**Hand-over after the visit to the cable contractor**

They lay and strip out power and telephone cable in trenches and on trays. They want a one-handed ratcheting cable cutter. The other hand holds the cable, and much of the cable has no free end within reach.

**What it cuts**
- Stranded copper up to 240 mm², aluminium up to 300 mm², and telephone cable up to 28 mm across. No steel-cored cable and no live work, so the grips need no insulation rating.
- The cut end must stay round enough to take a lug.

**In the hand**
- Force gain of at least 30 to 1, from a hand 150 mm from the handle pivot to a cable 20 mm from the blade pivot.
- Open grips no more than 140 mm over their outsides at the ends. Tired users will only squeeze half-way, and that must still move the cut on.
- Something on each grip that stands out at least 18 mm, so that a wet glove can't slide forward.
- The working hand's thumb must be able to free the cable at any point in a cut, with no more than 30 N.
- Nothing may bend for good under a 350 N squeeze, 150 mm from the handle pivot.

**Carrying**
- No longer than 350 mm, wherever the blade and handles stand, to fit their tool trays.
- No more than 0.7 kg.
- The handles must lock shut.

**Surroundings**
- Rain, mud and grit. Tools are wiped and oiled about once a week.

**Business**
- 20,000 a year.
- Dealers will pay about €75, so parts and assembly must stay under €30. Tooling may be spread over three years.

The contractor has battery cutters in the vans. He wants this one for the jobs where nobody walks back to fetch them.

## Design

**Thirty to one within a hand's reach**

A plain shear can't do this. In 350 mm, with the pivot 60 mm from the front and the middle of the hand 45 mm from the end, the levers give 245/20, or 12 to 1. Compound levers could reach 30, but closing 28 mm of cable in one stroke would then take 28 × 30 = 840 mm of hand travel. The cut has to be shared among many strokes, and that is the ratchet's job.

The cable often has no free end, so a closed ring is out. I use a fixed hook and hinge a sickle-shaped moving blade on the hook's far tip. It swings clear, the hook goes over the cable, and the blade closes behind it. The far hinge also leaves room for a large toothed rim, of 48.9 mm radius. Half that radius would give about half the turning moment for the same push.

The handle turns 24° on a 6 mm pin, 54 mm from the blade screw. That puts the grips about 125 mm apart over their outsides; 30° would add some 21 mm and break the 140 mm limit. A drive pin 10.5 mm from the handle pin pushes the rim round. Under 350 N the handle moment is 350 × 0.15 = 52.5 Nm. The push acts 10.1 to 10.5 mm from the handle pin, so it is 5.0 to 5.2 kN. Its lever about the blade screw grows from 39 to 46 mm, so the blade gets about 200 to 240 Nm.

The loaded part of a stroke turns the blade about 4.9°. One tooth of 4.5° would fit, but a half squeeze would then gain nothing. I make the pitch 2.25°: two teeth for a full stroke, one for a little over half. The gain at the start of the load is (150/10.2) × (39/20), just under 29 to 1. A drive pin at 10.0 mm would bring it to 30, but would more than halve the 0.4° in hand for the second tooth. I keep the tooth.

**Keeping five teeth in mesh**

During the loaded stroke the line from drive pin to pawl swings about 10°, while the rim turns 5° the other way. A one-piece pawl on that pin would tilt some 15° against the rim and load one or two teeth. So I split it. A short link turns on the drive pin, and its 3 mm round head pushes in a socket in the pawl. The pawl rocks there and lies flat, with five teeth 0.7 mm deep in the rim. If they share evenly, each takes about 1 kN. The link's neck, 2 × 6.8 mm, sees 5,200/13.6 = 380 MPa.

A second pawl with two teeth holds the blade while the handle opens. The driving flanks lean only 10°, so load barely pulls this pawl in and a thumb can lift it.

**Layers of the head**

The fixed blade is 6.5 mm thick. A head plate stands 7.0 mm off it, and the rim (6.8 mm) and both pawls run between them. Blade and plate each carry an ear 3.45 mm thick, so the handle pin is held on both sides of the handle. With 2.6 kN at each end and 3.1 mm from cheek to ear, the pin bends at about 390 MPa.

The blade screw has a ground shoulder of 7.45 × 13.35 mm. The nut tightens on the shoulder, not on the blades, and leaves 0.05 mm between their faces. About 8 kN crosses this joint. With half the distance between the blades' middles as the lever, 8,000 × 3.3/40.6 gives 650 MPa, which a class 10.9 screw bears.

Both edges are concave, to hold the cable round, and ground to 50° with their bevels outward.

**Letting go, and staying shut**

Each pawl has a 3 mm peg that stands through a window in the head plate. One sliding plate takes both pegs. Its thumb tab moves 3 mm toward the handles and picks up the holding pawl first, then the drive pawl. Two studs under it run in pockets, which guide and stop it.

A compression spring opens the handles, with about 22 N open and 57 N shut. For carrying, a small lever on the moving handle swings into a notch in the fixed blade and props the handles shut. A wave washer keeps it where it is put.

**Making 20,000 a year**

- Both blades are 42CrMo4 drop forgings, with 5° of draft and 1.1 mm to mill off the working faces. Cutting them from thick plate would leave every bevel to machine. The moving blade is hardened through. The fixed blade is tempered to 42 HRC, because its ear and eye need toughness, and only its edge is taken to 54.
- The head plate is one investment casting in 42CrMo4, with spacer block, ear, tang and spring pocket. Separate pieces would each need locating and joining, which the price doesn't allow.
- Pawls and link are injection-moulded in metal and hardened, so a pawl and its peg are one piece.
- The handles are channels pressed from 2.28 mm sheet. The fixed one is S355. The moving one is C45, hardened, since it carries pivots and strikes the stops.
- The grips are TPE, moulded over the handles. Dipping leaves a coat that follows the handle, and I need guards that stand out 20 mm.
- Release plate, spring guide and lock lever are stamped from DC01.
- Handle pin, blade screw, rivets and guide studs are cold-headed, and the springs are wound from wire.
- The other pins, the clips, washers, M5 screws and M6 lock nut are bought.

**Putting it together**

Grips go on the handles first. The moving handle gets its spring guide, lock lever, wave washer, rivet, main spring, link and drive pin. The head plate is riveted into the fixed handle, and its pins are pressed in. Then come the pawls, the moving handle and the handle pin. The pawl springs are hooked in while the head is still open. The fixed blade closes it, on a dowel, the holding pawl's pin and two screws. Release plate, moving blade and blade screw come last.

**Against the brief**

- 240 mm² copper, 300 mm² aluminium: to be tested.
- 28 mm cable: I estimate room for 31 mm with the drive pawl in mesh; to be tested.
- Round cut end: to be tested.
- 30 to 1: missed. The levers give 29 at the start of the load and 34 at its end. Friction may bring that to between 23 and 27. With friction, 30 would need the drive pin at 10.5 × 23/30 = 8 mm, which spoils the half squeeze, so I ask the buyer whether 23 will do.
- 140 mm over the grips: met, about 125 mm.
- Half squeeze: narrowly missed. With the lost motion, one tooth needs about 13° of the 24°, a little over half. Wear or heavy load may also cut a full stroke to one tooth. The pitch must drop to 1.5°: 4° lost + 9° × 1.5/2.25 = 10°, which leaves 2° for wear and load, to be tested. That makes shallower teeth, three to a full stroke, and more of them must share the push.
- 18 mm guards: met, just over 20 mm on both grips.
- One hand, on cable with no free end: not shown. No spring swings the blade out or back. It has to drop open while the thumb holds the tab, and then swing back over the cable until its teeth reach the drive pawl, as squeezing can't move it before that. If trials show that either needs the other hand, the blade must get an over-centre spring, so that a flick of the tool swings it out or back.
- Thumb release at 30 N: missed under load. I estimate 21 to 27 N against 100 N of springback, and over 30 N from about 110 N. The user must then squeeze first to unload the holding pawl. In the last fifth of the squeeze the tab goes home only as the handle opens. The brief says any point in a cut, so this is a miss too: the drive pawl's lips and window, and the plate's slot, must be redrawn to let that pawl lift with the handle shut. The tab also stands about 78 mm ahead of the fixed guard's rear face, and it isn't shown that a gloved thumb gets there. A thumb lever must replace the tab, and end within that thumb's reach: with 15 mm of thumb travel it gains 15/3 = 5 to 1, good for about 5 × 110 = 550 N of springback, and whether that is enough must be measured.
- 350 N without lasting bend: missed in one case. The slender tip of the sickle could be overloaded by a hard cable outside the rating, with the blades more than about 25 mm open. The tip must be as thick as the rim, and its width worked out for 350 N, which may take cable room but must leave 28 mm. The fixed blade's eye has little in hand in a stall late in the cut, and is to be tested.
- 350 mm: met. At worst 54 + 198 + 49 = 301 mm.
- 0.7 kg: met by estimate, about 0.6 kg.
- Handles lock shut: met.
- Rain and grit: to be tested. Most of the steel is blackened and oiled, and nothing is sealed.
- €30: not costed. The forgings, the single head casting, the moulded pawls and the stampings serve it.

**Next**

The model that follows has none of these changes. Its release waits for them, the buyer's answer, the tests and the costing.

design.py (build123d, millimetres) builds the pieces and their assembly, and ends with product, the parts list, where each made piece names the folder of its shop programs. Its other words: bodies: what moves as one, the first standing still; joins: how the copies of a body hold; joints: a tree, each at 0 in the pose drawn; after: joints that move first; holds_by: the pair that keeps a setting, or hand, or load; flexible: thin and springy; stops: copies that meet at the end of a range; loops: pins that close a linkage; couples: gears, screws, belts and cables; followers: pushed along until they touch; springs: their two ends; order: each copy with the way it comes from, and how far; show: about six seconds of the product at work; stands: false if it is held, hung or bolted down; along: threaded on before the wire is fixed; in_place: wound, tied or threaded where it sits; yearly: how many are made in a year; spec: the ratings, loads, sizes and flows of such a product.

FILE: design.py
"""One-handed ratcheting cable cutter.

The head is drawn about the blade screw, with z = 0 in the shear plane and +z toward the head plate.
A handle is drawn along x, with +y toward its back and z = 0 in its middle.
The corners of an outline are (x, y) or (x, y, radius).
"""
import math
from functools import cache

from build123d import *


def polar(r, angle, about=(0, 0)):
    return about[0] + r * math.cos(math.radians(angle)), about[1] + r * math.sin(math.radians(angle))


def bearing(a, b):
    return math.degrees(math.atan2(b[1] - a[1], b[0] - a[0]))


def moved(place, at):
    return tuple((place * Pos(*at)).position)[:2]


# Layers
FIXED_T, RIM_T, WEB_T, PAWL_T = 6.5, 6.8, 5.5, 6.8
RUN, PLAY, TOUCH = 0.05, 0.1, 0.02  # between ground faces, between others, and between faces that bear
GAP = PAWL_T + 2 * PLAY  # from the fixed blade to the head plate
PLATE_TOP, EAR_TOP = 10.4, 13.5
TANG_T, FORK_W, SHEET = 7, 8, 2.28
MID = TANG_T / 2  # middle plane of the handles
CHEEK, EAR_GAP = FORK_W / 2 + SHEET, 6.55  # from the middle to the outside of a cheek, and to the inside of an ear
DRAFT, STOCK, FORGED_R = 5, 1.1, 1.5  # of the forgings

# Ratchet. The driving flanks lean, so that the loaded holding pawl only just pulls itself in and a thumb can lift it. A full stroke takes two teeth
TIP_R, TOOTH_H, PITCH, FLANK, RAMP, GAPS = 48.9, 1.1, 2.25, 10, 52, range(-38, 24)
ROOT_R, ROOT_FILLET, PAWL_R = TIP_R - TOOTH_H, 0.15, TIP_R - 0.9
DRIVE_GAP = 161  # direction of the rear gap in which the drive pawl stands
HOLD_GAP = DRIVE_GAP - 13 * PITCH
DRIVE_TEETH, HOLD_TEETH = 5, 2
DRIVE_LAG, HOLD_LAG = 0.65, 0.1  # the unloaded blade stands this far ahead of the pawls, which leaves them room to drop in
DRIVE_R, CREST_ROOM = TIP_R - 0.7, 0.35  # the drive pawl's tips stand clear of the rim's roots, and its round roots clear of the crests
STROKE = 24  # degrees, from the open stop to the closing stop

# Head plate
PIVOT, PIVOT_D, EAR_R = (-54, 0.5), 6, 8.5
FRONT, REAR = 66, 84  # slopes of the ear's two sides
EAR_FRONT, EAR_REAR = polar(EAR_R, FRONT - 90, PIVOT), polar(EAR_R, REAR + 90, PIVOT)
EAR_POINT = (*polar(-EAR_R / math.sin(math.radians(REAR - FRONT) / 2), (FRONT + REAR) / 2, PIVOT), EAR_R)
HEEL = [(-70.3, 40.3, 2.2), (-74.9, 18.6, 2.2)]
PLATE = [*HEEL, (*polar(16.2, REAR, EAR_REAR), 6), EAR_POINT, (*polar(53.3, FRONT, EAR_FRONT), 8)]
EAR = [(*polar(15, FRONT, EAR_FRONT), 1), (-55.5, 19.3, 22), (-69, 20, 1.05), (*polar(13.4, REAR, EAR_REAR), 5), EAR_POINT]
STOP_Y, SHUT_X, SHUT_WAY = 9.6, -52.5, 110  # a shoulder stops the cheeks' noses as the handle opens, and its end their humps as it shuts
SHUT_AT = (SHUT_X, STOP_Y)
RELIEF = [(-35, STOP_Y), (*SHUT_AT, 0.8), (*polar(5.7, SHUT_WAY, SHUT_AT), 3), (-67, 16.7), (-67, -16), (-35, -16)]  # room for the cheeks
SCREWS, SCREW_D, SCREW_L, SCREW_CLEAR = [(-66.7, 25.7), (-54.5, 37.1)], 5, 16, 5.5
DOWEL_AT, DOWEL_D, DOWEL_SINK, PIN_L = (-66.7, 35.5), 4, 5, 16  # the dowel and the holding pawl's pin locate the fixed blade
TANG, TANG_R, TANG_LEAD = (-22.8, 9, -9, 9.1), 2.4, 1  # from x to x, from y to y in the fixed handle, whose back it supports

# Moving blade
BLADE_BORE, BOSS_R, SPINE, NECK = 7.5, 7, 22, 212  # SPINE, NECK: slopes of its straight back, and of the edge at the boss
SICKLE = [polar(2, NECK, polar(BOSS_R, NECK - 90)), (-19.6, 9), (-21.5, 25), (-8, 40), (15.5, 43.5)]  # arcs of the edge
SICKLE_BEVEL = [(0, 0.8), (0.03, 5.5), (0.08, 9), (0.18, 11.5), (0.3, 12), (0.42, 12), (0.55, 10), (0.7, 7.5), (0.85, 7.5), (1, 6.5)]  # share of its length, forged width
SICKLE_END, SICKLE_GROUND = 0.955, (0.06, 1)
EDGE_LAND, EDGE_STOCK, EDGE_ANGLE = 1, 0.3, 50  # a forged edge, and the facet ground on it
WEB_R, SPINE_W, BOSS_FLAT, WEB_SLOPE, TIP_STEP = 44, 5.2, -6.3, 35, -14
HEX_AT, HEX_AF, HEX_TURN = (-36.5, -10), 8.5, -8
HEXAGON = [(*polar(HEX_AF / math.sqrt(3), HEX_TURN + 60 * k), 0.6) for k in range(6)]

# Fixed blade
HOOK, HOOK_TAIL = [(-38.5, 14), (-5, 7.2)], 1.4  # the arc of its edge, and the straight beyond it
EYE = (-13.5, -2.5, 6)  # the corner of the lobe that carries the blade screw's load, behind the moving blade
HOOK_BEVEL = [(0, 0.7), (0.11, 4.5), (0.22, 8), (0.39, 10), (0.61, 10), (0.78, 9.5), (0.91, 7.5), (0.96, 4.5), (1, 0.7)]  # it runs out before the eye
HOOK_GROUND = (0.22, 0.92)
HOOK_BACK = [(0.5, -13.5, 2.5), (13.5, 13.5), (-12.5, 46.5, 15)]
PANEL, PANEL_DEPTH = [(-0.5, 9, 2.5), (11, 9, 2.5), (6.5, 29.5), (-13, 44, 8), (-29, 42, 2.5), (-29, 27, 2.5), (-9, 22.5)], 0.5
CATCH = [(-63, 17.5, 6), (-63, -0.5, 6), (-57.6, -6.6, 2), (-61.6, -11.8, 1.8), (*polar(-28.5, FRONT, HOOK[0]), 6)]  # the ear as forged
NOTCH = [(-60.6, -13.4), (-55.7, -6.8, 1.3), (-64, 0.2)]  # milled in the ear; the lock lever stands in it just past centre

# Pawls and their springs
DRIVE_AT, DRIVE_D, DRIVE_L, DRIVE_EYE = polar(10.5, 139, PIVOT), 5, 12, 3.6
KNUCKLE_AT, KNUCKLE_D, KNUCKLE_EYE = polar(51.9, 163), 3, 2.5  # the drive pawl rocks on the round head of a link, so it lies flat on the rim all through the stroke
LINK_AT, LINK_L = Pos(*KNUCKLE_AT) * Rot(0, 0, bearing(KNUCKLE_AT, DRIVE_AT)), math.dist(KNUCKLE_AT, DRIVE_AT)
LINK_NECK, ROCK = (4.5, 2), (-4.2, 21.5)  # length and width of its neck; the lips of the pawl's socket meet it at these angles
HOLD_AT, HOLD_D, HOLD_EYE = polar(52.6, 144), 4, 3.3
DRIVE_PEG, HOLD_PEG, PEG_D, PEG_BOSS = (-48.8, 21), (-38, 37.4), 3, 2.5
DRIVE_WINDOW = Pos(*DRIVE_PEG) * Rot(0, 0, 64) * Pos(2.6, 0.6), 9.8, 6  # its front edge catches the peg when the blade is out
HOLD_WINDOW = Pos(*HOLD_PEG) * Rot(0, 0, bearing(HOLD_AT, HOLD_PEG) + 90) * Pos(1.35, 0.2), 6.7, 4.4
WINDOW_R = 1.7
WIRE, COIL_R, COIL_PITCH, COIL_TURNS, COIL_FREE = 0.5, 1.4, 0.6, 6.25, -50
WALL_LEG, PAWL_LEG, COIL_Z, COIL_PIN_D, COIL_PIN_L = 4, 11, 1.6, 2, 10
COIL_PINS = [(-56.3, 20.3), (-47, 38.3)]
COILS = [(at, bearing(at, peg) + math.degrees(math.asin((PEG_BOSS + WIRE / 2 + COIL_R) / math.dist(at, peg))))
         for at, peg in zip(COIL_PINS, (DRIVE_PEG, HOLD_PEG))]  # the long legs lie on the pegs' bosses
WALLS = [[polar(s, way + 90, polar(-COIL_R - WIRE / 2, way, at)) for s in (-1.5, 7.5)] for at, way in COILS]  # the short legs lie on these
BLOCK = [(-80, 14), (-62, 16.2), WALLS[0][0], (*WALLS[0][1], 3), WALLS[1][0], WALLS[1][1], (-70, 50)]

# Release plate, drawn about the holding pawl's peg. It lifts that pawl first, then the drive pawl; both pegs have room in it to click
RELEASE_T, RELEASE_WAY, RELEASE_TRAVEL = 1.21, -26, 3
RELEASE_AT = Pos(*HOLD_PEG, PLATE_TOP + PLAY) * Rot(0, 0, RELEASE_WAY)
RELEASE_Y, RELEASE_BACK = (-23.5, 5.2), [(-1.5, 5.2, 6), (-21, -6.5, 2), (-17, -23.5, 2)]
SLOT_END, SLOT_W = (-2.45, -11.7), 5.4  # it lies along the path of the drive pawl's peg
OBLONG_AT, OBLONG_L, OBLONG_W = (-1.35, 0), 6.1, 3.5
STUDS, STUD_D, STUD_L = [(4.2, -11.5), (-14, -14.5)], 2.5, 1.7  # welded under the plate, they run in pockets of the head plate
TAB_X, TAB_H, TAB_R = 7.5, 6.5, 2
PEG_CLIP = (2.3, 6, 0.6)  # DIN 6799 2.3: groove, outside, thickness
PEG_TOP, PEG_GROOVE = 13.7, PLATE_TOP + RELEASE_T + 3 * PLAY

# Handles. A channel is its spine, the x at which it has necked in, and the neck's half width and radius
FIXED_AT = Pos(-80, 29.5, MID) * Rot(0, 0, -12)
MOVING_AT = Pos(*PIVOT, MID) * Rot(0, 0, 12) * Rot(180, 0, 0)
HANDLE_W, HANDLE_R = 14, 6.5
FIXED_CHANNEL = ((-27.5, 11.5), (-55, 12), (-78, 12.7), (-102, 14), (-125, 13.8), (-147, 11), (-162, 7.5)), -20.5, TANG_T / 2 + SHEET, 4.6
FIXED_EDGE = (6.5, 13), (6.5, -10.5, 1), (-15, -10.5, 30), (-60, -3.5, 150), (-102, 0.5, 150), (-148, 0.5, 4), (-148, 20)
MOVING_CHANNEL = ((-28.5, 11.2), (-55, 11), (-88, 9.6), (-112, 7.8), (-138, 5.3), (-160, 6.8), (-182, 11), (-194, 12)), -21.5, CHEEK, 5.9
SHUT = Pos(*PIVOT) * Rot(0, 0, -STROKE) * Pos(*PIVOT).inverse()  # takes the moving handle from open to shut
HUMP = [(*moved(SHUT.inverse(), polar(s, SHUT_WAY, (SHUT_X - RUN, STOP_Y))), 1.2) for s in (-1.2, 4.2)]
NOSE = [(*moved(MOVING_AT.inverse(), (x, y)), r) for x, y, r in ((-43.5, STOP_Y - RUN, 1.2), (-49, STOP_Y - RUN, 8), *HUMP, (-64.2, 11.9, 3.5), (-67.2, 8.4, 2))]
MOVING_EDGE = (-6, 13), (-2, 7.6, 2), (6.8, 6.8, 6), *NOSE, (-36, -11, 100), (-86, -6.5, 150), (-146, -9.5, 100), (-182, 0, 4), (-182, 16)
RIVETS, RIVET_D, RIVET_HOLE, RIVET_HEAD = [(0, 0), (-17, 0)], 4.5, 4.6, 6.4

# Grips. Rows: x, belly, back, half width. Moulded on instead of dipped
FIXED_GRIP = ((-23, -10.5, 13, 8.5), (-44, -8, 13.5, 8.8), (-54, -6.5, 14.5, 8.8), (-66, -4.5, 15.5, 8.8), (-77, -3.5, 14.5, 8.8), (-89, -2.5, 17.5, 9),
              (-100, -1.5, 16, 8.8), (-111, -1, 18.5, 9), (-125, -1.5, 16, 8.8), (-133, -1.5, 16.5, 8.8), (-146, -2, 13, 8.5), (-153, -1.5, 12, 8),
              (-159, 0, 10.5, 6), (-163, 2, 8, 3.5), (-164.5, 4.2, 5.8, 0.9))
MOVING_GRIP = ((-53.5, -11, 12.5, 8.5), (-77, -9, 12, 8.8), (-89, -8.5, 11.5, 8.8), (-112, -9.5, 9.5, 8.8), (-138, -10.5, 7, 8.8), (-152, -9.5, 8, 8.8),
               (-168, -6.5, 10, 8.8), (-185, -1, 13.5, 8.5), (-192, 2, 12.5, 6), (-196, 5, 11.2, 3.5), (-197.5, 7.8, 9.4, 0.9))
FIXED_GUARD, MOVING_GUARD = (-33.5, 34), (-67.5, 33)  # their tips
GUARD_L, GUARD_T, GUARD_CROWN, GUARD_RIM, GUARD_BLEND = 41, 7.2, 150, 3.2, 2.5
COAT = 1.5  # inside the channels

# Lock lever, drawn about its rivet
LOCK_AT, LOCK_T, LOCK_SHUT, LOCK_FOLDED = (-69.8, -6.5), 1.52, -25, 72
LOCK_R, LOCK = 4.6, [(5, -9), (13, -10, 0.8), (16, -6.7, 1.3), (10.5, -5.4, 5)]  # its round eye just clears the handle's neck; the corners of its arm
THUMB_AT, THUMB_R, THUMB_D, THUMB_H = (7.5, -8.5), 4, 5.2, 0.8
WASHER = (4.3, 8, 0.6)  # wave washer: bore, outside, fitted height
LOCK_D, LOCK_TAIL, LOCK_HEAD = 4, 3, (8, 1.5)  # the rivet's thick shank spans the fork, and its tail is set against the step at the front cheek
LOCK_EYE = LOCK_D + PLAY  # of lever, rear cheek and guide
DOME_D, DOME_H = 5.3, 1.6

# Main spring and its guide
SEAT, POCKET = (-68.3, 21.5), 7.2  # floor and width of the pocket in the head
SPRING_D, SPRING_WIRE, SPRING_COILS, SPRING_FREE = 6.7, 1, 11, 28
GUIDE_T, GUIDE_W, SHOULDER, STEM_W, STEM_L = 1.9, 9, 4.5, 4, 15.5
SPRING_L, SPRING_WAY = round(math.dist(LOCK_AT, SEAT) - SHOULDER, 2), bearing(LOCK_AT, SEAT)
GUIDE_HALF = [(-GUIDE_W / 2, GUIDE_W / 2, 4.3), (SHOULDER, GUIDE_W / 2, 0.4), (SHOULDER, STEM_W / 2, 0.3), (SHOULDER + STEM_L, STEM_W / 2, 1.8)]
GUIDE = GUIDE_HALF + [(x, -y, r) for x, y, r in GUIDE_HALF[::-1]]

# Pivots
PIN_HEAD, PIN_CLIP = (8.3, 2), (5, 11, 0.7)  # the clip, DIN 6799 5
PIN_GROOVE = EAR_TOP + FIXED_T + 3 * PLAY
PIN_LENGTH = PIN_GROOVE + 2.2
SCREW_HEAD, SCREW_SLOT, THREAD_D, BLADE_SCREW_L = (10, 3.3), (1.6, 1.6), 6, 24
SHANK_L = RIM_T + RUN + FIXED_T  # the nut is tightened on the screw's shoulder, whose length sets the play between the blades
NUT_WASHER = (6.4, 12, 1.6)  # ISO 7089 M6

# Holes: diameter, places. The pins are pressed into the head plate and slip into the fixed blade; the springs stand on grooved pins
TIGHT, SLIP = 0.015, 0.03
FIXED_HOLES = [(BLADE_BORE, [(0, 0)]), (PIVOT_D, [PIVOT]), (DOWEL_D + SLIP, [DOWEL_AT]), (HOLD_D + SLIP, [HOLD_AT])]
PLATE_HOLES = [(PIVOT_D, [PIVOT]), (DOWEL_D - TIGHT, [DOWEL_AT]), (HOLD_D - TIGHT, [HOLD_AT]), (COIL_PIN_D, COIL_PINS),
               (RIVET_HOLE, [moved(FIXED_AT, at) for at in RIVETS]), (SCREW_D, SCREWS)]
CHEEK_HOLES = [(d, [moved(MOVING_AT.inverse(), at)]) for d, at in ((PIVOT_D, PIVOT), (DRIVE_D - TIGHT, DRIVE_AT), (LOCK_TAIL + PLAY, LOCK_AT))]


def round_off(sketch, corners):
    for x, y, *radius in corners:
        if any(radius):
            fillet(sketch.vertices().sort_by_distance((x, y, 0))[0], radius[0])


def rounded(corners):
    with BuildSketch() as sketch:
        Polygon(*[c[:2] for c in corners], align=None)
        round_off(sketch, corners)
    return sketch.face()


def prism(face, z0, z1, angle=0):
    """A level face drawn out from z0 to z1, narrowing by a draft angle."""
    way = (0, 0, math.copysign(1, z1 - z0))
    with BuildPart() as part:
        extrude(Pos(0, 0, z0) * face, amount=abs(z1 - z0), dir=way)
        if angle:
            draft(part.faces().filter_by(Axis.Z, reverse=True), Plane((0, 0, z0), z_dir=way), angle)
    return part.part


def turned(corners):
    with BuildPart() as part:
        revolve(Plane.XZ * rounded(corners), Axis.Z)
    return part.part


def drill(holes):
    for d, places in holes:
        with Locations(*places):
            Hole(d / 2, 2 * EAR_TOP)


def arcs(points, heading):
    """A chain of tangent arcs."""
    edges, way = [], polar(1, heading)
    for a, b in zip(points, points[1:]):
        edges.append(Edge.make_tangent_arc(a, way, b))
        way = edges[-1] % 1
    return Wire(edges)


SICKLE_EDGE, HOOK_EDGE = arcs(SICKLE, NECK), arcs(HOOK, FRONT)  # the metal lies to their left


def beside(edge, t, distance, z=0):
    return edge @ t + (edge % t).rotate(Axis.Z, 90) * distance + (0, 0, z)


def forged_bevel(edge, widths, top):
    """The room over a bevel that rises from the land of an edge to the height top."""
    rims = []
    for share in (-0.1, 1.04):
        z = math.copysign(EDGE_LAND + share * (abs(top) - EDGE_LAND), top)
        points = [beside(edge, t, w * share, z) for t, w in widths]
        across = Wire.make_polygon([points[-1], beside(edge, 1, -4, z), beside(edge, 0, -4, z), points[0]], close=False)
        rims.append(Wire([Edge.make_spline(points, parameters=[t for t, _ in widths]), *across.edges()]))
    return Solid.make_loft(rims, ruled=True)


def ground_facet(edge, span, side):
    """What the wheel takes off a forged edge."""
    run, rise = polar(8, EDGE_ANGLE)
    corners = [beside(edge, span[0], EDGE_STOCK + k * run, side * h * rise) for k, h in ((-0.3, -0.3), (1, 1), (-0.3, 1))]
    return Solid.sweep(Wire.make_polygon(corners), edge.trim(*span))


def gap(angle, bottom, top):
    """The corners of a gap of the rim between two radii: down its ramp, and up its flank."""
    corners = [polar(r, angle + math.degrees((r - ROOT_R) * math.tan(math.radians(lean)) / r)) for r, lean in ((top, RAMP), (bottom, RAMP), (bottom, -FLANK), (top, -FLANK))]
    return list(dict.fromkeys(corners))


def moving_blade_forging():
    rim, top = TIP_R + STOCK, RIM_T + STOCK
    heel, tip = polar(BOSS_R, SPINE - 90), tuple(SICKLE_EDGE @ SICKLE_END)[:2]
    corner, crown = polar(-math.sqrt(rim ** 2 - BOSS_R ** 2), SPINE, heel), (tip[0], math.sqrt(rim ** 2 - tip[0] ** 2))
    with BuildPart() as forging:
        with BuildSketch() as plan:
            with BuildLine():
                boss = CenterArc((0, 0), BOSS_R, SPINE - 90, NECK - SPINE)
                Line(boss @ 1, SICKLE[0])
                add(SICKLE_EDGE.trim(0, SICKLE_END))
                Line(tip, crown)
                ThreePointArc(crown, polar(rim, 150), corner)
                Line(corner, heel)
            make_face()
            round_off(plan, [(*at, 2.2) for at in (corner, crown, tip)])
        add(prism(plan.face(), 0, top, DRAFT))
        fillet(forging.edges().group_by(Axis.Z)[-1], FORGED_R)
        add(prism(plan.face(), 0, -STOCK, DRAFT))
        with BuildSketch() as web:
            Circle(WEB_R)
            with Locations(Rot(0, 0, SPINE) * Pos(0, SPINE_W - BOSS_R)):
                Rectangle(3 * rim, rim, align=(Align.CENTER, Align.MIN), mode=Mode.INTERSECT)
            split(bisect_by=Plane.YZ.offset(BOSS_FLAT), keep=Keep.BOTTOM)
            fillet(web.vertices(), FORGED_R)
        recess = prism(web.face(), WEB_T, top + 1, -WEB_SLOPE)
        add(recess.fillet(2, recess.edges().group_by(Axis.Z)[0]), mode=Mode.SUBTRACT)
        step = rounded([(TIP_STEP - 2, top + 1), (TIP_STEP + 0.5, WEB_T, 2), (rim, WEB_T), (rim, top + 1)])
        extrude(Plane.XZ.offset(-rim) * step, amount=rim / 2, both=True, mode=Mode.SUBTRACT)  # the raised rim ends short of the tip
        add(forged_bevel(SICKLE_EDGE, SICKLE_BEVEL, top), mode=Mode.SUBTRACT)
    return forging.part


def rim_gaps():
    """What the teeth leave free, out to well beyond the rim."""
    angles = [DRIVE_GAP + k * PITCH for k in GAPS]
    with BuildSketch() as gaps:
        Polygon(*[p for a in angles[::-1] for p in gap(a, ROOT_R, TIP_R)], *[polar(TIP_R + 12, a) for a in angles[::6]], align=None)
        fillet([v for v in gaps.vertices() if math.hypot(v.X, v.Y) < PAWL_R], ROOT_FILLET)
    return gaps.face()


def make_moving_blade():
    with BuildPart() as blade:
        add(moving_blade_forging())
        split(bisect_by=Plane.XY)
        split(bisect_by=Plane.XY.offset(RIM_T), keep=Keep.BOTTOM)
        with BuildSketch():
            add(rim_gaps())
            Circle(BLADE_BORE / 2)
            with Locations(HEX_AT):
                add(rounded(HEXAGON))
        extrude(amount=RIM_T, dir=(0, 0, 1), mode=Mode.SUBTRACT)
        add(ground_facet(SICKLE_EDGE, SICKLE_GROUND, 1), mode=Mode.SUBTRACT)
    return blade.part


def fixed_blade_forging():
    base, back = [HOOK_BACK[-1], *HEEL, *CATCH], -FIXED_T - STOCK
    end = HOOK_EDGE @ 1 + (HOOK_EDGE % 1) * HOOK_TAIL
    with BuildPart() as forging:
        with BuildSketch() as plan:
            with BuildLine():
                Polyline(*[c[:2] for c in base], HOOK[0])
                add(HOOK_EDGE)
                Polyline(HOOK[1], end, EYE[:2], HOOK_BACK[0][:2])
                ThreePointArc(*[c[:2] for c in HOOK_BACK])
            make_face()
            round_off(plan, [*base, (end.X, end.Y, 3), EYE, HOOK_BACK[0]])
        add(prism(plan.face(), 0, back, DRAFT))
        fillet(forging.edges().group_by(Axis.Z)[0], FORGED_R)
        add(prism(plan.face(), 0, STOCK, DRAFT))
        with BuildSketch() as panel:
            a, b, c, d, e, f, g = [corner[:2] for corner in PANEL]
            with BuildLine():
                Line(a, b)
                ThreePointArc(b, c, d)
                Polyline(d, e, f)
                ThreePointArc(f, g, a)
            make_face()
            round_off(panel, PANEL)
        add(prism(panel.face(), STOCK, -PANEL_DEPTH, 3 * DRAFT), mode=Mode.SUBTRACT)
        add(forged_bevel(HOOK_EDGE, HOOK_BEVEL, back), mode=Mode.SUBTRACT)
    return forging.part


def make_fixed_blade():
    with BuildPart() as blade:
        add(fixed_blade_forging())
        split(bisect_by=Plane.XY, keep=Keep.BOTTOM)
        split(bisect_by=Plane.XY.offset(-FIXED_T))
        add(prism(rounded(RELIEF), 0, MID - EAR_GAP), mode=Mode.SUBTRACT)
        add(prism(rounded(NOTCH), 0, -FIXED_T), mode=Mode.SUBTRACT)
        drill([*FIXED_HOLES, (SCREW_CLEAR, SCREWS)])
        add(ground_facet(HOOK_EDGE, HOOK_GROUND, -1), mode=Mode.SUBTRACT)
    return blade.part

def windows():
    return [place * rounded([(x * l / 2, y * w / 2, WINDOW_R) for x, y in ((1, 1), (-1, 1), (-1, -1), (1, -1))]) for place, l, w in (DRIVE_WINDOW, HOLD_WINDOW)]

def head_plate_casting(stock=0):
    """Stock lies on the joint face, and under plate and ear."""
    (x0, x1, y0, y1), half = TANG, MID - PLAY
    with BuildPart() as plate:
        add(prism(rounded(PLATE), GAP - stock, PLATE_TOP))
        fillet(plate.edges().group_by(Axis.Z)[-1], 0.8)
        add(prism(rounded(EAR), GAP, EAR_TOP))
        fillet(plate.edges().group_by(Axis.Z)[-1], 0.9)
        add(prism(rounded(RELIEF), 0, MID + EAR_GAP - stock), mode=Mode.SUBTRACT)
        add(prism(rounded(PLATE), -stock, GAP) & prism(rounded(BLOCK), -stock, GAP))
        tang = rounded([(y0, -half), (y1, -half, TANG_R), (y1, half, TANG_R), (y0, half)])
        extrude(FIXED_AT * (Plane.YZ.offset(x0) * tang), amount=x1 - x0)
        chamfer(plate.faces().sort_by(Axis.X.located(FIXED_AT))[0].edges(), TANG_LEAD)
        with Locations(Pos(*SEAT, MID + POCKET / 2) * Rot(0, 0, SPRING_WAY)):
            Box(SPRING_D, POCKET, 2 * POCKET, align=(Align.MAX, Align.CENTER, Align.MAX), mode=Mode.SUBTRACT)
        for window in windows():
            add(prism(window, 0, EAR_TOP), mode=Mode.SUBTRACT)
        with Locations((*DOWEL_AT, PLATE_TOP)):
            CounterSinkHole(DOWEL_D / 3, DOWEL_SINK / 2, DOWEL_D / 3, counter_sink_angle=90)
        with BuildSketch(RELEASE_AT):
            with Locations(*[(x - RELEASE_TRAVEL / 2, y) for x, y in STUDS]):
                SlotOverall(STUD_D + RELEASE_TRAVEL + 2 * TOUCH, STUD_D + 2 * PLAY)
        extrude(amount=-STUD_L - 3 * PLAY, mode=Mode.SUBTRACT)
    return plate.part


def make_head_plate():
    with BuildPart() as plate:
        add(head_plate_casting())
        drill(PLATE_HOLES)
    return plate.part


def pawl_teeth(rear, count, lag, tips=PAWL_R):
    """Teeth that fill the rim's gaps, drawn lag degrees back up their ramps."""
    teeth = [p for k in range(count) for p in gap(rear - k * PITCH, tips, TIP_R + PLAY)]
    lift = math.radians(lag) * tips / math.tan(math.radians(RAMP)) + TOUCH
    place = Rot(0, 0, lag) * Pos(*polar(lift, bearing((0, 0), teeth[-2])))
    return [moved(place, p) for p in teeth]


def pawl(pivot, eye, pin, peg, front, back):
    """Its peg stands through the head plate and the release plate."""
    r = PEG_D / 2
    with BuildPart() as part:
        with BuildSketch(Plane.XY.offset(PLAY)):
            add(rounded([pivot, *front, peg, *back]))
            with Locations(peg):
                Circle(PEG_BOSS)
            with Locations(pivot):
                Circle(eye)
                Circle((pin + RUN) / 2, mode=Mode.SUBTRACT)
        extrude(amount=PAWL_T, dir=(0, 0, 1))
        with Locations(peg):
            add(turned([(0, MID), (PEG_BOSS - 0.3, MID), (PEG_BOSS - 0.3, PLAY + PAWL_T), (r, PLAY + PAWL_T, 0.5), *groove(r, PEG_GROOVE, PEG_CLIP), (r, PEG_TOP, 0.5), (0, PEG_TOP)]))
    return part.part


def make_drive_link(stock=0):
    """Its head lies at the origin, and its eye along x."""
    length, width = LINK_NECK
    side = [(0, width / 2), (length, width / 2, 5), (LINK_L, DRIVE_EYE - PLAY)]
    with BuildPart() as link:
        with BuildSketch() as plan:
            add(rounded([(x, -y, *r) for x, y, *r in side] + side[::-1]))
            Circle(KNUCKLE_D / 2)
            round_off(plan, [(KNUCKLE_D / 2, y, 0.3) for y in (-width / 2, width / 2)])
            with Locations((LINK_L, 0)):
                Circle(DRIVE_EYE)
                Circle((DRIVE_D + RUN) / 2 - stock, mode=Mode.SUBTRACT)
        extrude(amount=PAWL_T, dir=(0, 0, 1))
    return link.part


def make_drive_pawl(stock=0):
    """Its socket wraps the link's head. The long lip bears on the neck when the peg is lifted, so that the rear teeth rise too."""
    teeth, (length, width) = pawl_teeth(DRIVE_GAP, DRIVE_TEETH, DRIVE_LAG, DRIVE_R), LINK_NECK
    upper, lower = [[moved(LINK_AT * Rot(0, 0, angle), (x, side * width / 2)) for x in (0, length - 1)] for angle, side in zip(ROCK, (-1, 1))]
    front = [polar(KNUCKLE_EYE - PLAY, -50, KNUCKLE_AT), *teeth, polar(PEG_BOSS - PLAY, 20, DRIVE_PEG)]
    back = [polar(PEG_BOSS - PLAY, 150, DRIVE_PEG), (*polar(1.5, 120, upper[1]), 1), upper[1]]
    with BuildPart() as part:
        add(pawl(KNUCKLE_AT, KNUCKLE_EYE, KNUCKLE_D + RUN - 2 * stock, DRIVE_PEG, front, back))
        with BuildSketch():
            add(rounded([*upper, *lower[::-1]]))
            with Locations(*[(Vector(a) + b) / 2 for a, b in zip(teeth[3::4], teeth[4::4])]):
                Circle(CREST_ROOM)
        extrude(amount=GAP, dir=(0, 0, 1), mode=Mode.SUBTRACT)
    return part.part


def make_holding_pawl(stock=0):
    front = [polar(HOLD_EYE - PLAY, -35, HOLD_AT), *pawl_teeth(HOLD_GAP, HOLD_TEETH, HOLD_LAG), polar(PEG_BOSS - PLAY, 70, HOLD_PEG)]
    back = [polar(PEG_BOSS - PLAY, 140, HOLD_PEG), polar(HOLD_EYE - PLAY, 140, HOLD_AT)]
    return pawl(HOLD_AT, HOLD_EYE, HOLD_D - 2 * stock, HOLD_PEG, front, back)


def make_pawl_spring():
    """The coil stands about z, with its long leg along x and its short leg along y."""
    coil = Helix(COIL_PITCH, COIL_PITCH * COIL_TURNS, COIL_R).rotate(Axis.Z, 180)
    with BuildPart() as spring:
        for path in (coil, Edge.make_line(coil @ 0 + (0, -PLAY), coil @ 0 + (0, WALL_LEG)), Edge.make_line(coil @ 1 + (-PLAY, 0), coil @ 1 + (PAWL_LEG, 0))):
            with BuildSketch(Plane(path @ 0, z_dir=path % 0)):
                Circle(WIRE / 2)
            sweep(path=path, is_frenet=True)
    return spring.part


def section(x, belly, back, half, back_r, belly_r=0, flare=0):
    """The outline across a handle at x."""
    return Plane.YZ.offset(x) * rounded([(belly, -half - flare, belly_r), (back, -half, back_r), (back, half, back_r), (belly, half + flare, belly_r)])


def channel(form, inset=0, flare=0):
    """The solid that a channel wraps, inset from its outside. It reaches well past the open side."""
    spine, neck_x, neck_half, neck_r = form
    x, y = spine[0]
    wide = section(x, -20, y - inset, HANDLE_W / 2 - inset, HANDLE_R - inset, flare=flare)
    narrow = section(neck_x, -20, y - inset, neck_half - inset, neck_r - inset, flare=flare)
    with BuildPart() as body:
        sweep(wide, Edge.make_spline([Vector(p) for p in spine], [Vector(-1, 0), (Vector(spine[-1]) - spine[-2]).normalized()]))
        loft([wide, narrow], ruled=True)
        extrude(narrow, amount=HANDLE_W - neck_x, dir=(1, 0, 0))
    return body.part


@cache
def pressing(form, edge):
    with BuildPart() as part:
        add(channel(form))
        add(channel(form, SHEET), mode=Mode.SUBTRACT)
        extrude(rounded(edge), amount=HANDLE_W, both=True, mode=Mode.INTERSECT)
    return part.part


def make_fixed_handle():
    with BuildPart() as handle:
        add(pressing(FIXED_CHANNEL, FIXED_EDGE))
        for side in (Plane.XY, Plane.XY.rotated((180, 0, 0))):
            with Locations(side.offset(MID + SHEET)), Locations(*RIVETS):
                CounterSinkHole(RIVET_HOLE / 2, RIVET_HEAD / 2, counter_sink_angle=90)
    return handle.part


def make_moving_handle():
    with BuildPart() as handle:
        add(pressing(MOVING_CHANNEL, MOVING_EDGE))
        drill(CHEEK_HOLES)
        with Locations((*moved(MOVING_AT.inverse(), LOCK_AT), CHEEK)):
            Hole(LOCK_EYE / 2, CHEEK)
    return handle.part


def even(rows, step=3.5):
    """Rows at even steps, on curves that pass through the given ones without overshoot."""
    steps = [math.dist(a, b) for a, b in zip(rows, rows[1:])]
    rates = [[(v - u) / h for u, v in zip(a, b)] for a, b, h in zip(rows, rows[1:], steps)]
    slopes = [rates[0], *([2 * p * q / (p + q) if p * q > 0 else 0 for p, q in zip(a, b)] for a, b in zip(rates, rates[1:])), rates[-1]]
    count = round(sum(steps) / step)
    for i in range(count + 1):
        s, k = i * sum(steps) / count, 0
        while k < len(steps) - 1 and s > steps[k]:
            s, k = s - steps[k], k + 1
        t, h = s / steps[k], steps[k]
        yield [(1 - t) ** 2 * ((1 + 2 * t) * a + t * h * p) + t * t * ((3 - 2 * t) * b + (t - 1) * h * q) for a, b, p, q in zip(rows[k], rows[k + 1], slopes[k], slopes[k + 1])]


def guard():
    """A slightly crowned tongue with a round rim, its tip at y = 0."""
    with BuildPart() as tongue:
        with BuildSketch() as lens:
            for side, mode in ((1, Mode.ADD), (-1, Mode.INTERSECT)):
                with Locations((side * (GUARD_CROWN - GUARD_T / 2), 0)):
                    Circle(GUARD_CROWN, mode=mode)
            fillet(lens.vertices().filter_by_position(Axis.X, -1, 1), GUARD_RIM)
            split(bisect_by=Plane.XZ)
        half = lens.sketch.bounding_box().size.Y
        revolve(axis=Axis.X)
        split(bisect_by=Plane.XZ, keep=Keep.BOTTOM)
        extrude(tongue.faces().sort_by(Axis.Y)[0], amount=GUARD_L / 2 - half)
        mirror(about=Plane.XZ.offset(GUARD_L / 2 - half))
    return Pos(0, -half) * tongue.part


def grip_body(rows, guard_at):
    with BuildPart() as body:
        loft([section(x, belly, back, half, 0.96 * half, 0.38 * half) for x, belly, back, half in even(rows)])
        add(Pos(*guard_at) * guard())
        fillet(body.edges(Select.NEW), GUARD_BLEND)
    return body.part


def hollow(rows, form):
    """The groove of a grip inside its channel; it ends a little short of the tip."""
    return channel(form, SHEET + COAT, flare=0.5).split(Plane((rows[-1][0] + 6, rows[-1][1], 0), z_dir=(1, -0.3, 0)))


def grip(rows, guard_at, form, edge):
    with BuildPart() as part:
        add(grip_body(rows, guard_at))
        add(hollow(rows, form), mode=Mode.SUBTRACT)
        add(pressing(form, edge), mode=Mode.SUBTRACT)
    return part.part


def make_fixed_grip():
    return grip(FIXED_GRIP, FIXED_GUARD, FIXED_CHANNEL, FIXED_EDGE)


def make_moving_grip():
    return grip(MOVING_GRIP, MOVING_GUARD, MOVING_CHANNEL, MOVING_EDGE)


def release_outline(end):
    """The release plate's outline, as far as x = end."""
    (low, high), (x, y), half = RELEASE_Y, SLOT_END, SLOT_W / 2
    slot = [(x - half, low, 1), (x - half, y, half - PLAY), (x + half, y, half - PLAY), (x + half, low, 1)]
    return [(end, high), *RELEASE_BACK, *slot, (end, low)]


def make_release_plate():
    root = TAB_X - 2 * RELEASE_T
    with BuildPart() as plate:
        with BuildSketch():
            add(rounded(release_outline(root)))
            with Locations(OBLONG_AT):
                SlotOverall(OBLONG_L, OBLONG_W, mode=Mode.SUBTRACT)
        extrude(amount=RELEASE_T, dir=(0, 0, 1))
        revolve(plate.faces().sort_by(Axis.X)[-1], Axis((root, 0, 2 * RELEASE_T), (0, -1, 0)), 90)
        extrude(plate.faces().sort_by(Axis.Z)[-1], amount=TAB_H - 2 * RELEASE_T, dir=(0, 0, 1))
        fillet(plate.edges().group_by(Axis.Z)[-1].filter_by(Axis.X), TAB_R)
    return plate.part


def lock_outline():
    """The sides of the arm are tangent to the eye."""
    arm = [c[:2] for c in LOCK]
    start, end = [bearing((0, 0), at) + side * math.degrees(math.acos(LOCK_R / math.hypot(*at))) for at, side in ((arm[-1], 1), (arm[0], -1))]
    with BuildSketch() as sketch:
        with BuildLine():
            eye = CenterArc((0, 0), LOCK_R, start, (end - start) % 360)
            Polyline(eye @ 1, *arm, eye @ 0)
        make_face()
        round_off(sketch, LOCK)
        with Locations(THUMB_AT):
            Circle(THUMB_R)
        fillet([v for v in sketch.vertices() if abs(math.dist((v.X, v.Y), THUMB_AT) - THUMB_R) < 0.01], 0.8)
    return sketch.face()


def make_lock_lever():
    """Its thumb button is half-sheared toward the back."""
    with BuildPart() as lever:
        add(prism(lock_outline(), 0, LOCK_T))
        Hole(LOCK_EYE / 2)
        with Locations(THUMB_AT):
            Cylinder(THUMB_D / 2, 2 * THUMB_H)
        with Locations((*THUMB_AT, LOCK_T)):
            Hole(THUMB_D / 2, THUMB_H)
    return lever.part


def make_spring_guide():
    with BuildPart() as guide:
        add(prism(rounded(GUIDE), -GUIDE_T / 2, GUIDE_T / 2))
        Hole(LOCK_EYE / 2)
    return guide.part


def ring(bore, outside, height):
    return turned([(bore / 2, 0), (outside / 2, 0), (outside / 2, height), (bore / 2, height)])


def make_main_spring():
    return ring(SPRING_D - 2 * SPRING_WIRE, SPRING_D, SPRING_L)


def groove(r, z, clip):
    """The corners of a clip's groove from z upward, in a shaft of radius r."""
    return [(r, z), (clip[0] / 2, z), (clip[0] / 2, z + clip[2] + RUN), (r, z + clip[2] + RUN)]


def stud_section():
    """Its upper end is chamfered, which takes up the flash of the weld."""
    r = STUD_D / 2
    return rounded([(0, -STUD_L), (r, -STUD_L, 0.3), (r, -0.3), (r - 0.3, 0), (0, 0)])


def make_guide_stud():
    with BuildPart() as stud:
        revolve(Plane.XZ * stud_section(), Axis.Z)
    return stud.part


def pin_head():
    d, h = PIN_HEAD
    return [(0, -h), (d / 5, -h, 8), (d / 2, -h / 2, 0.6), (d / 2, 0)]


def make_handle_pin():
    r = (PIVOT_D - RUN) / 2
    return turned([*pin_head(), (r, 0), *groove(r, PIN_GROOVE, PIN_CLIP), (r, PIN_LENGTH, 0.5), (0, PIN_LENGTH)])


def screw_head():
    d, h = SCREW_HEAD
    return [(0, -h), (d / 2, -h, 1), (d / 2, 0)]


def make_blade_screw():
    r, t = (BLADE_BORE - RUN) / 2, THREAD_D / 2
    with BuildPart() as screw:
        add(turned([*screw_head(), (r, 0), (r, SHANK_L), (t, SHANK_L), (t, BLADE_SCREW_L - 0.6), (t - 0.6, BLADE_SCREW_L), (0, BLADE_SCREW_L)]))
        with Locations((0, 0, -SCREW_HEAD[1])):
            Box(SCREW_HEAD[0], SCREW_SLOT[0], 2 * SCREW_SLOT[1], mode=Mode.SUBTRACT)
    return screw.part


def rivet_head():
    return [(0, MID + SHEET), (RIVET_HEAD / 2, MID + SHEET), (RIVET_D / 2, MID + SHEET - (RIVET_HEAD - RIVET_D) / 2)]


def make_handle_rivet():
    """As set, flush on both sides."""
    return turned(rivet_head() + [(r, -z) for r, z in rivet_head()[::-1]])


def lock_rivet_stem():
    """From the head to the outside of the front cheek."""
    (d, h), seat, step = LOCK_HEAD, -CHEEK - LOCK_T - WASHER[2], FORK_W / 2
    return [(0, seat - h), (d / 2, seat - h, 0.5), (d / 2, seat), (LOCK_D / 2, seat), (LOCK_D / 2, step), (LOCK_TAIL / 2, step), (LOCK_TAIL / 2, CHEEK)]


def make_lock_rivet():
    """As set, with a dome on the front cheek."""
    return turned([*lock_rivet_stem(), (DOME_D / 2, CHEEK), (DOME_D / 3, CHEEK + DOME_H, 2.2), (0, CHEEK + DOME_H)])


# Standard parts, to the sizes of their standards
def make_dowel(d, length):
    return turned([(0, 0), (d / 2 - 0.13, 0), (d / 2, 0.5), (d / 2, length, 0.08 * d), (0, length)])


def make_clip(groove_d, outside, thickness):
    with BuildPart() as clip:
        add(ring(groove_d, outside, thickness))
        add(prism(rounded([(0, 0.41 * groove_d), (0, -0.41 * groove_d), (outside, -0.6 * groove_d), (outside, 0.6 * groove_d)]), 0, thickness), mode=Mode.SUBTRACT)
    return clip.part


def make_socket_screw():
    r = SCREW_D / 2
    with BuildPart() as screw:
        add(turned([(0, 5), (3.85, 5), (4.25, 4.5), (4.25, 0), (r, 0), (r, 0.6 - SCREW_L), (r - 0.6, -SCREW_L), (0, -SCREW_L)]))
        with BuildSketch(Plane.XY.offset(5)):
            RegularPolygon(2, 6, major_radius=False)
        extrude(amount=-2.75, mode=Mode.SUBTRACT)
    return screw.part


def make_lock_nut():
    r = THREAD_D / 2
    with BuildPart() as nut:
        with BuildSketch():
            RegularPolygon(5, 6, major_radius=False)
        extrude(amount=7)
        add(turned([(r, 0), (4.95, 0), (5.8, 0.6), (5.8, 4.6), (4.7, 5.2), (4.7, 7, 0.7), (r, 7)]), mode=Mode.INTERSECT)
    return nut.part


def make_nut_washer():
    return ring(*NUT_WASHER)


def make_wave_washer():
    return ring(*WASHER)


POSE, FLIP = Pos(0, 0, 51.8) * Rot(90, 0, 0), Rot(180, 0, 0)
GUIDE_AT = Pos(*LOCK_AT, MID) * Rot(0, 0, SPRING_WAY)
LOCK_Z, PIN_Z = MID - CHEEK - LOCK_T, PLATE_TOP - PIN_L  # the pins are pressed in flush with the head plate

if __name__ == "__main__":
    assembly = Compound(children=[
        POSE * make_head_plate(),  # Head plate-1
        POSE * make_fixed_blade(),  # Fixed blade-1
        POSE * Pos(0, 0, RUN) * make_moving_blade(),  # Moving blade-1
        POSE * Pos(0, 0, RUN + RIM_T) * Rot(0, 0, 90) * FLIP * make_blade_screw(),  # Blade screw-1
        POSE * Pos(0, 0, -FIXED_T) * FLIP * make_nut_washer(),  # Nut washer-1
        POSE * Pos(0, 0, -FIXED_T - NUT_WASHER[2]) * FLIP * make_lock_nut(),  # Lock nut-1
        *[POSE * Pos(*at, -FIXED_T) * FLIP * make_socket_screw() for at in SCREWS],  # Socket screw
        POSE * Pos(*DOWEL_AT, PIN_Z) * make_dowel(DOWEL_D, PIN_L),  # Dowel-1
        POSE * FIXED_AT * make_fixed_handle(),  # Fixed handle-1
        POSE * FIXED_AT * make_fixed_grip(),  # Fixed grip-1
        *[POSE * FIXED_AT * Pos(*at) * make_handle_rivet() for at in RIVETS],  # Handle rivet
        POSE * MOVING_AT * make_moving_handle(),  # Moving handle-1
        POSE * MOVING_AT * make_moving_grip(),  # Moving grip-1
        POSE * Pos(*PIVOT, EAR_TOP) * FLIP * make_handle_pin(),  # Handle pin-1
        POSE * Pos(*PIVOT, EAR_TOP - PIN_GROOVE) * Rot(0, 0, 180) * FLIP * make_clip(*PIN_CLIP),  # Pin clip-1
        POSE * make_drive_pawl(),  # Drive pawl-1
        POSE * LINK_AT * Pos(0, 0, PLAY) * make_drive_link(),  # Drive link-1
        POSE * Pos(*DRIVE_AT, MID - DRIVE_L / 2) * make_dowel(DRIVE_D, DRIVE_L),  # Drive pawl pin-1
        POSE * make_holding_pawl(),  # Holding pawl-1
        POSE * Pos(*HOLD_AT, PIN_Z) * make_dowel(HOLD_D, PIN_L),  # Holding pawl pin-1
        *[POSE * Pos(*at, PEG_GROOVE) * Rot(0, 0, 180) * make_clip(*PEG_CLIP) for at in (DRIVE_PEG, HOLD_PEG)],  # Peg clip
        *[POSE * Pos(*at, PLATE_TOP - COIL_PIN_L) * make_dowel(COIL_PIN_D, COIL_PIN_L) for at in COIL_PINS],  # Spring pin
        *[POSE * Pos(*at, COIL_Z) * Rot(0, 0, angle) * make_pawl_spring() for at, angle in COILS],  # Pawl spring
        POSE * RELEASE_AT * make_release_plate(),  # Release plate-1
        *[POSE * RELEASE_AT * Pos(*at) * make_guide_stud() for at in STUDS],  # Guide stud
        POSE * GUIDE_AT * make_spring_guide(),  # Spring guide-1
        POSE * GUIDE_AT * Pos(SHOULDER, 0) * Rot(0, 90, 0) * make_main_spring(),  # Main spring-1
        POSE * Pos(*LOCK_AT, LOCK_Z) * make_lock_lever(),  # Lock lever-1
        POSE * Pos(*LOCK_AT, LOCK_Z - WASHER[2]) * make_wave_washer(),  # Wave washer-1
        POSE * Pos(*LOCK_AT, MID) * make_lock_rivet(),  # Lock rivet-1
    ])

BLACK, RED, ALLOY = "blackened steel", "#c4302f plastic", "alloy steel 42CrMo4"
NEAR, FAR = [0, -1, 0], [0, 1, 0]  # a positive turn about FAR is clockwise, seen from the head plate's side
RELEASED = {"drive": -5.5}  # where the release plate takes the drive pawl
OVERRUN = 0.4  # of the blade at the end of a stroke, past the holding pawl's second click


def spot(at, z=MID):
    return list((POSE * Pos(*at, z)).position)


def way(angle):
    x, z = polar(1, angle)
    return [x, 0, z]


def made(name, material, finish=BLACK, **more):
    return {name: {"folder": name.lower().replace(" ", "_"), "material": material, "finish": finish, **more}}


def dowel(d, length):
    return {"bought": f"hardened dowel pin {d} m6 x {length}, steel, ISO 8734", "material": "hardened steel, 60 HRC", "finish": BLACK, "grams": round(0.0062 * d * d * length, 2)}


def hinge(name, on, moves, at, **more):
    return {"name": name, "type": "hinge", "on": on, "moves": moves, "at": spot(at), "axis": FAR, **more}


def put(copies, side, travel=30):
    return {"put": copies.split(", "), "from": side, "travel": travel}


def pawl_spring(k, body):
    at, angle = COILS[k]
    short, long = polar(WALL_LEG, angle + 90, polar(-COIL_R, angle, at)), polar(PAWL_LEG, angle, polar(COIL_R, angle - 90, at))
    return {"copy": f"Pawl spring-{k + 1}", "from": ["frame", spot(short, COIL_Z)], "to": [body, spot(long, COIL_Z + COIL_PITCH * COIL_TURNS)]}


product = {
    "name": "Ratcheting cable cutter",
    "yearly": 20000,
    "pieces": {
        **made("Head plate", ALLOY, threads=[{"male": False, "d": SCREW_D, "pitch": 0.8, "from": [*at, 0], "to": [*at, PLATE_TOP]} for at in SCREWS]),
        **made("Fixed blade", ALLOY), **made("Moving blade", ALLOY), **made("Drive pawl", ALLOY), **made("Drive link", ALLOY), **made("Holding pawl", ALLOY), **made("Handle pin", ALLOY),
        **made("Fixed handle", "structural steel S355"), **made("Moving handle", "steel C45"),
        **made("Fixed grip", "TPE", RED), **made("Moving grip", "TPE", RED),
        **made("Blade screw", "bolt steel 23MnB4"), **made("Guide stud", "cold-heading steel C10C"),
        **made("Handle rivet", "cold-heading steel C10C", set=True), **made("Lock rivet", "cold-heading steel C10C", "nickel", set=True),
        **made("Release plate", "steel DC01"), **made("Spring guide", "steel DC01"), **made("Lock lever", "steel DC01"),
        **made("Main spring", "spring steel"), **made("Pawl spring", "spring steel", flexible=True),
        "Socket screw": {"bought": f"ISO4762 M{SCREW_D}x{SCREW_L}", "finish": BLACK}, "Lock nut": {"bought": f"ISO10511 M{THREAD_D}"}, "Nut washer": {"bought": f"ISO7089 M{THREAD_D}"},
        "Dowel": dowel(DOWEL_D, PIN_L), "Drive pawl pin": dowel(DRIVE_D, DRIVE_L), "Holding pawl pin": dowel(HOLD_D, PIN_L),
        "Spring pin": {**dowel(COIL_PIN_D, COIL_PIN_L), "bought": f"grooved pin {COIL_PIN_D} x {COIL_PIN_L}, steel, ISO 8741", "material": "steel"},
        "Pin clip": {"bought": f"DIN6799 {PIN_CLIP[0]}", "finish": BLACK}, "Peg clip": {"bought": f"DIN6799 {PEG_CLIP[0]}", "finish": BLACK},
        "Wave washer": {"bought": "wave spring washer 4.3 x 8 x 0.2, 1.1 high", "material": "spring steel", "finish": BLACK, "grams": 0.06, "flexible": True},
    },
    "bodies": {
        "frame": ["Head plate-1"],
        "handle": ["Moving handle-1", "Moving grip-1", "Drive pawl pin-1", "Lock rivet-1", "Wave washer-1"],
        "blade": ["Moving blade-1"],
        "drive link": ["Drive link-1"],
        "drive pawl": ["Drive pawl-1", "Peg clip-1"],
        "holding pawl": ["Holding pawl-1", "Peg clip-2"],
        "release plate": ["Release plate-1", "Guide stud-1", "Guide stud-2"],
        "guide": ["Spring guide-1", "Main spring-1"],  # the spring swings with its guide, and shortens
        "lock lever": ["Lock lever-1"],
    },
    "joins": [
        ["Fixed grip-1", "Fixed handle-1", "overmould"], ["Moving grip-1", "Moving handle-1", "overmould"],
        *[[f"Handle rivet-{k}", "Fixed handle-1", "stake"] for k in (1, 2)], ["Lock rivet-1", "Moving handle-1", "stake"],
        *[[pin, "Head plate-1", "press"] for pin in ("Dowel-1", "Holding pawl pin-1", "Spring pin-1", "Spring pin-2")], ["Drive pawl pin-1", "Moving handle-1", "press"],
        *[[f"Guide stud-{k}", "Release plate-1", "weld"] for k in (1, 2)],  # projection welds, which leave the face unmarked
    ],
    "joints": [
        hinge("squeeze", "frame", "handle", PIVOT, range=[0, STROKE]),
        hinge("cut", "frame", "blade", (0, 0), holds_by=["Holding pawl-1", "Moving blade-1"]),
        hinge("drive", "handle", "drive link", DRIVE_AT, range=[-38, 2.5]),  # it turns back against the handle as that shuts
        hinge("rock", "drive link", "drive pawl", KNUCKLE_AT, range=list(ROCK)),
        hinge("hold", "frame", "holding pawl", HOLD_AT, range=[-20.5, 1.5]),
        {"name": "release", "type": "slide", "on": "frame", "moves": "release plate", "at": spot(moved(RELEASE_AT, STUDS[0]), PLATE_TOP), "axis": way(RELEASE_WAY + 180),
         "range": [0, RELEASE_TRAVEL], "after": RELEASED, "holds_by": "hand"},
        hinge("guide", "handle", "guide", LOCK_AT, range=[-20, 0]),
        hinge("lock", "handle", "lock lever", LOCK_AT, range=[LOCK_SHUT, LOCK_FOLDED], after={"squeeze": STROKE}, holds_by=["Wave washer-1", "Lock lever-1"]),
    ],
    "stops": [*[{"joint": "squeeze", "at": end, "between": ["Moving handle-1", "Head plate-1"]} for end in (0, STROKE)],
              *[{"joint": "release", "at": end, "between": ["Guide stud-1", "Head plate-1"]} for end in (0, RELEASE_TRAVEL)],
              {"joint": "lock", "at": LOCK_SHUT, "between": ["Lock lever-1", "Fixed blade-1"]}, {"joint": "lock", "at": LOCK_FOLDED, "between": ["Lock lever-1", "Moving handle-1"]}],
    "loops": [{"between": ["guide", "frame"], "type": "slot", "at": spot(SEAT), "axis": FAR, "along": way(SPRING_WAY)}],
    # Its teeth keep the drive pawl flat on the rim, which turns it on the link as the handle shuts
    "couples": [{"follows": "rock", "drive": "squeeze", "ratio": 0.72, "between": ["Drive pawl-1", "Moving blade-1"]}],
    "followers": [{"joint": "drive", "between": ["Drive pawl-1", "Moving blade-1"], "toward": 1},
                  {"joint": "hold", "between": ["Holding pawl-1", "Moving blade-1", "Release plate-1"], "toward": 1}],
    "springs": [{"copy": "Main spring-1", "from": ["guide", spot(polar(SHOULDER, SPRING_WAY, LOCK_AT))], "to": ["frame", spot(SEAT)]},
                pawl_spring(0, "drive pawl"), pawl_spring(1, "holding pawl")],
    "order": [  # the grips are injection-moulded over their handles
        {"group": "moving half", "steps": [
            {"put": ["Moving handle-1"]}, {"put": ["Moving grip-1"], "in_place": "poured"},
            put("Spring guide-1", way(SPRING_WAY)), put("Lock lever-1", FAR), put("Wave washer-1", FAR), put("Lock rivet-1", FAR), put("Main spring-1", way(SPRING_WAY)),
            put("Drive link-1", way(60)), put("Drive pawl pin-1", NEAR)]},
        {"group": "release plate", "steps": [{"put": ["Release plate-1"]}, put("Guide stud-1, Guide stud-2", FAR)]},
        {"put": ["Fixed handle-1"]}, {"put": ["Fixed grip-1"], "in_place": "poured"}, put("Head plate-1", way(-12), 40), put("Handle rivet-1, Handle rivet-2", NEAR),
        put("Dowel-1, Holding pawl pin-1, Spring pin-1, Spring pin-2", FAR), put("Holding pawl-1, Drive pawl-1", FAR), put("@moving half", FAR, 40), put("Handle pin-1", NEAR),
        put("Pawl spring-1, Pawl spring-2", FAR),  # wound and hooked in view, with the head open
        put("Fixed blade-1", FAR), put("Socket screw-1, Socket screw-2", FAR), put("Pin clip-1", way(0)), put("@release plate", NEAR), put("Peg clip-1, Peg clip-2", way(0), 3.5),
        put("Moving blade-1", way(-33), 70), put("Blade screw-1", NEAR), put("Nut washer-1", FAR), put("Lock nut-1", FAR),
    ],
    "show": [{"move": {**RELEASED, "release": RELEASE_TRAVEL}, "seconds": 0.3}, *[{"move": {**RELEASED, "cut": angle}, "seconds": 0.7} for angle in (-120, 0)],
             {"move": {"drive": 0, "release": 0}, "seconds": 0.2},
             *[{"move": {"squeeze": angle, "cut": 2 * PITCH * k + over}, "seconds": 0.18} for k in range(1, 13) for angle, over in ((STROKE, OVERRUN), (0, 0))]],
    "stands": False,
    "spec": {"size": [260, None, None], "grams": 600, "loads": [{"joint": "squeeze", "newtons": 350}]},
}
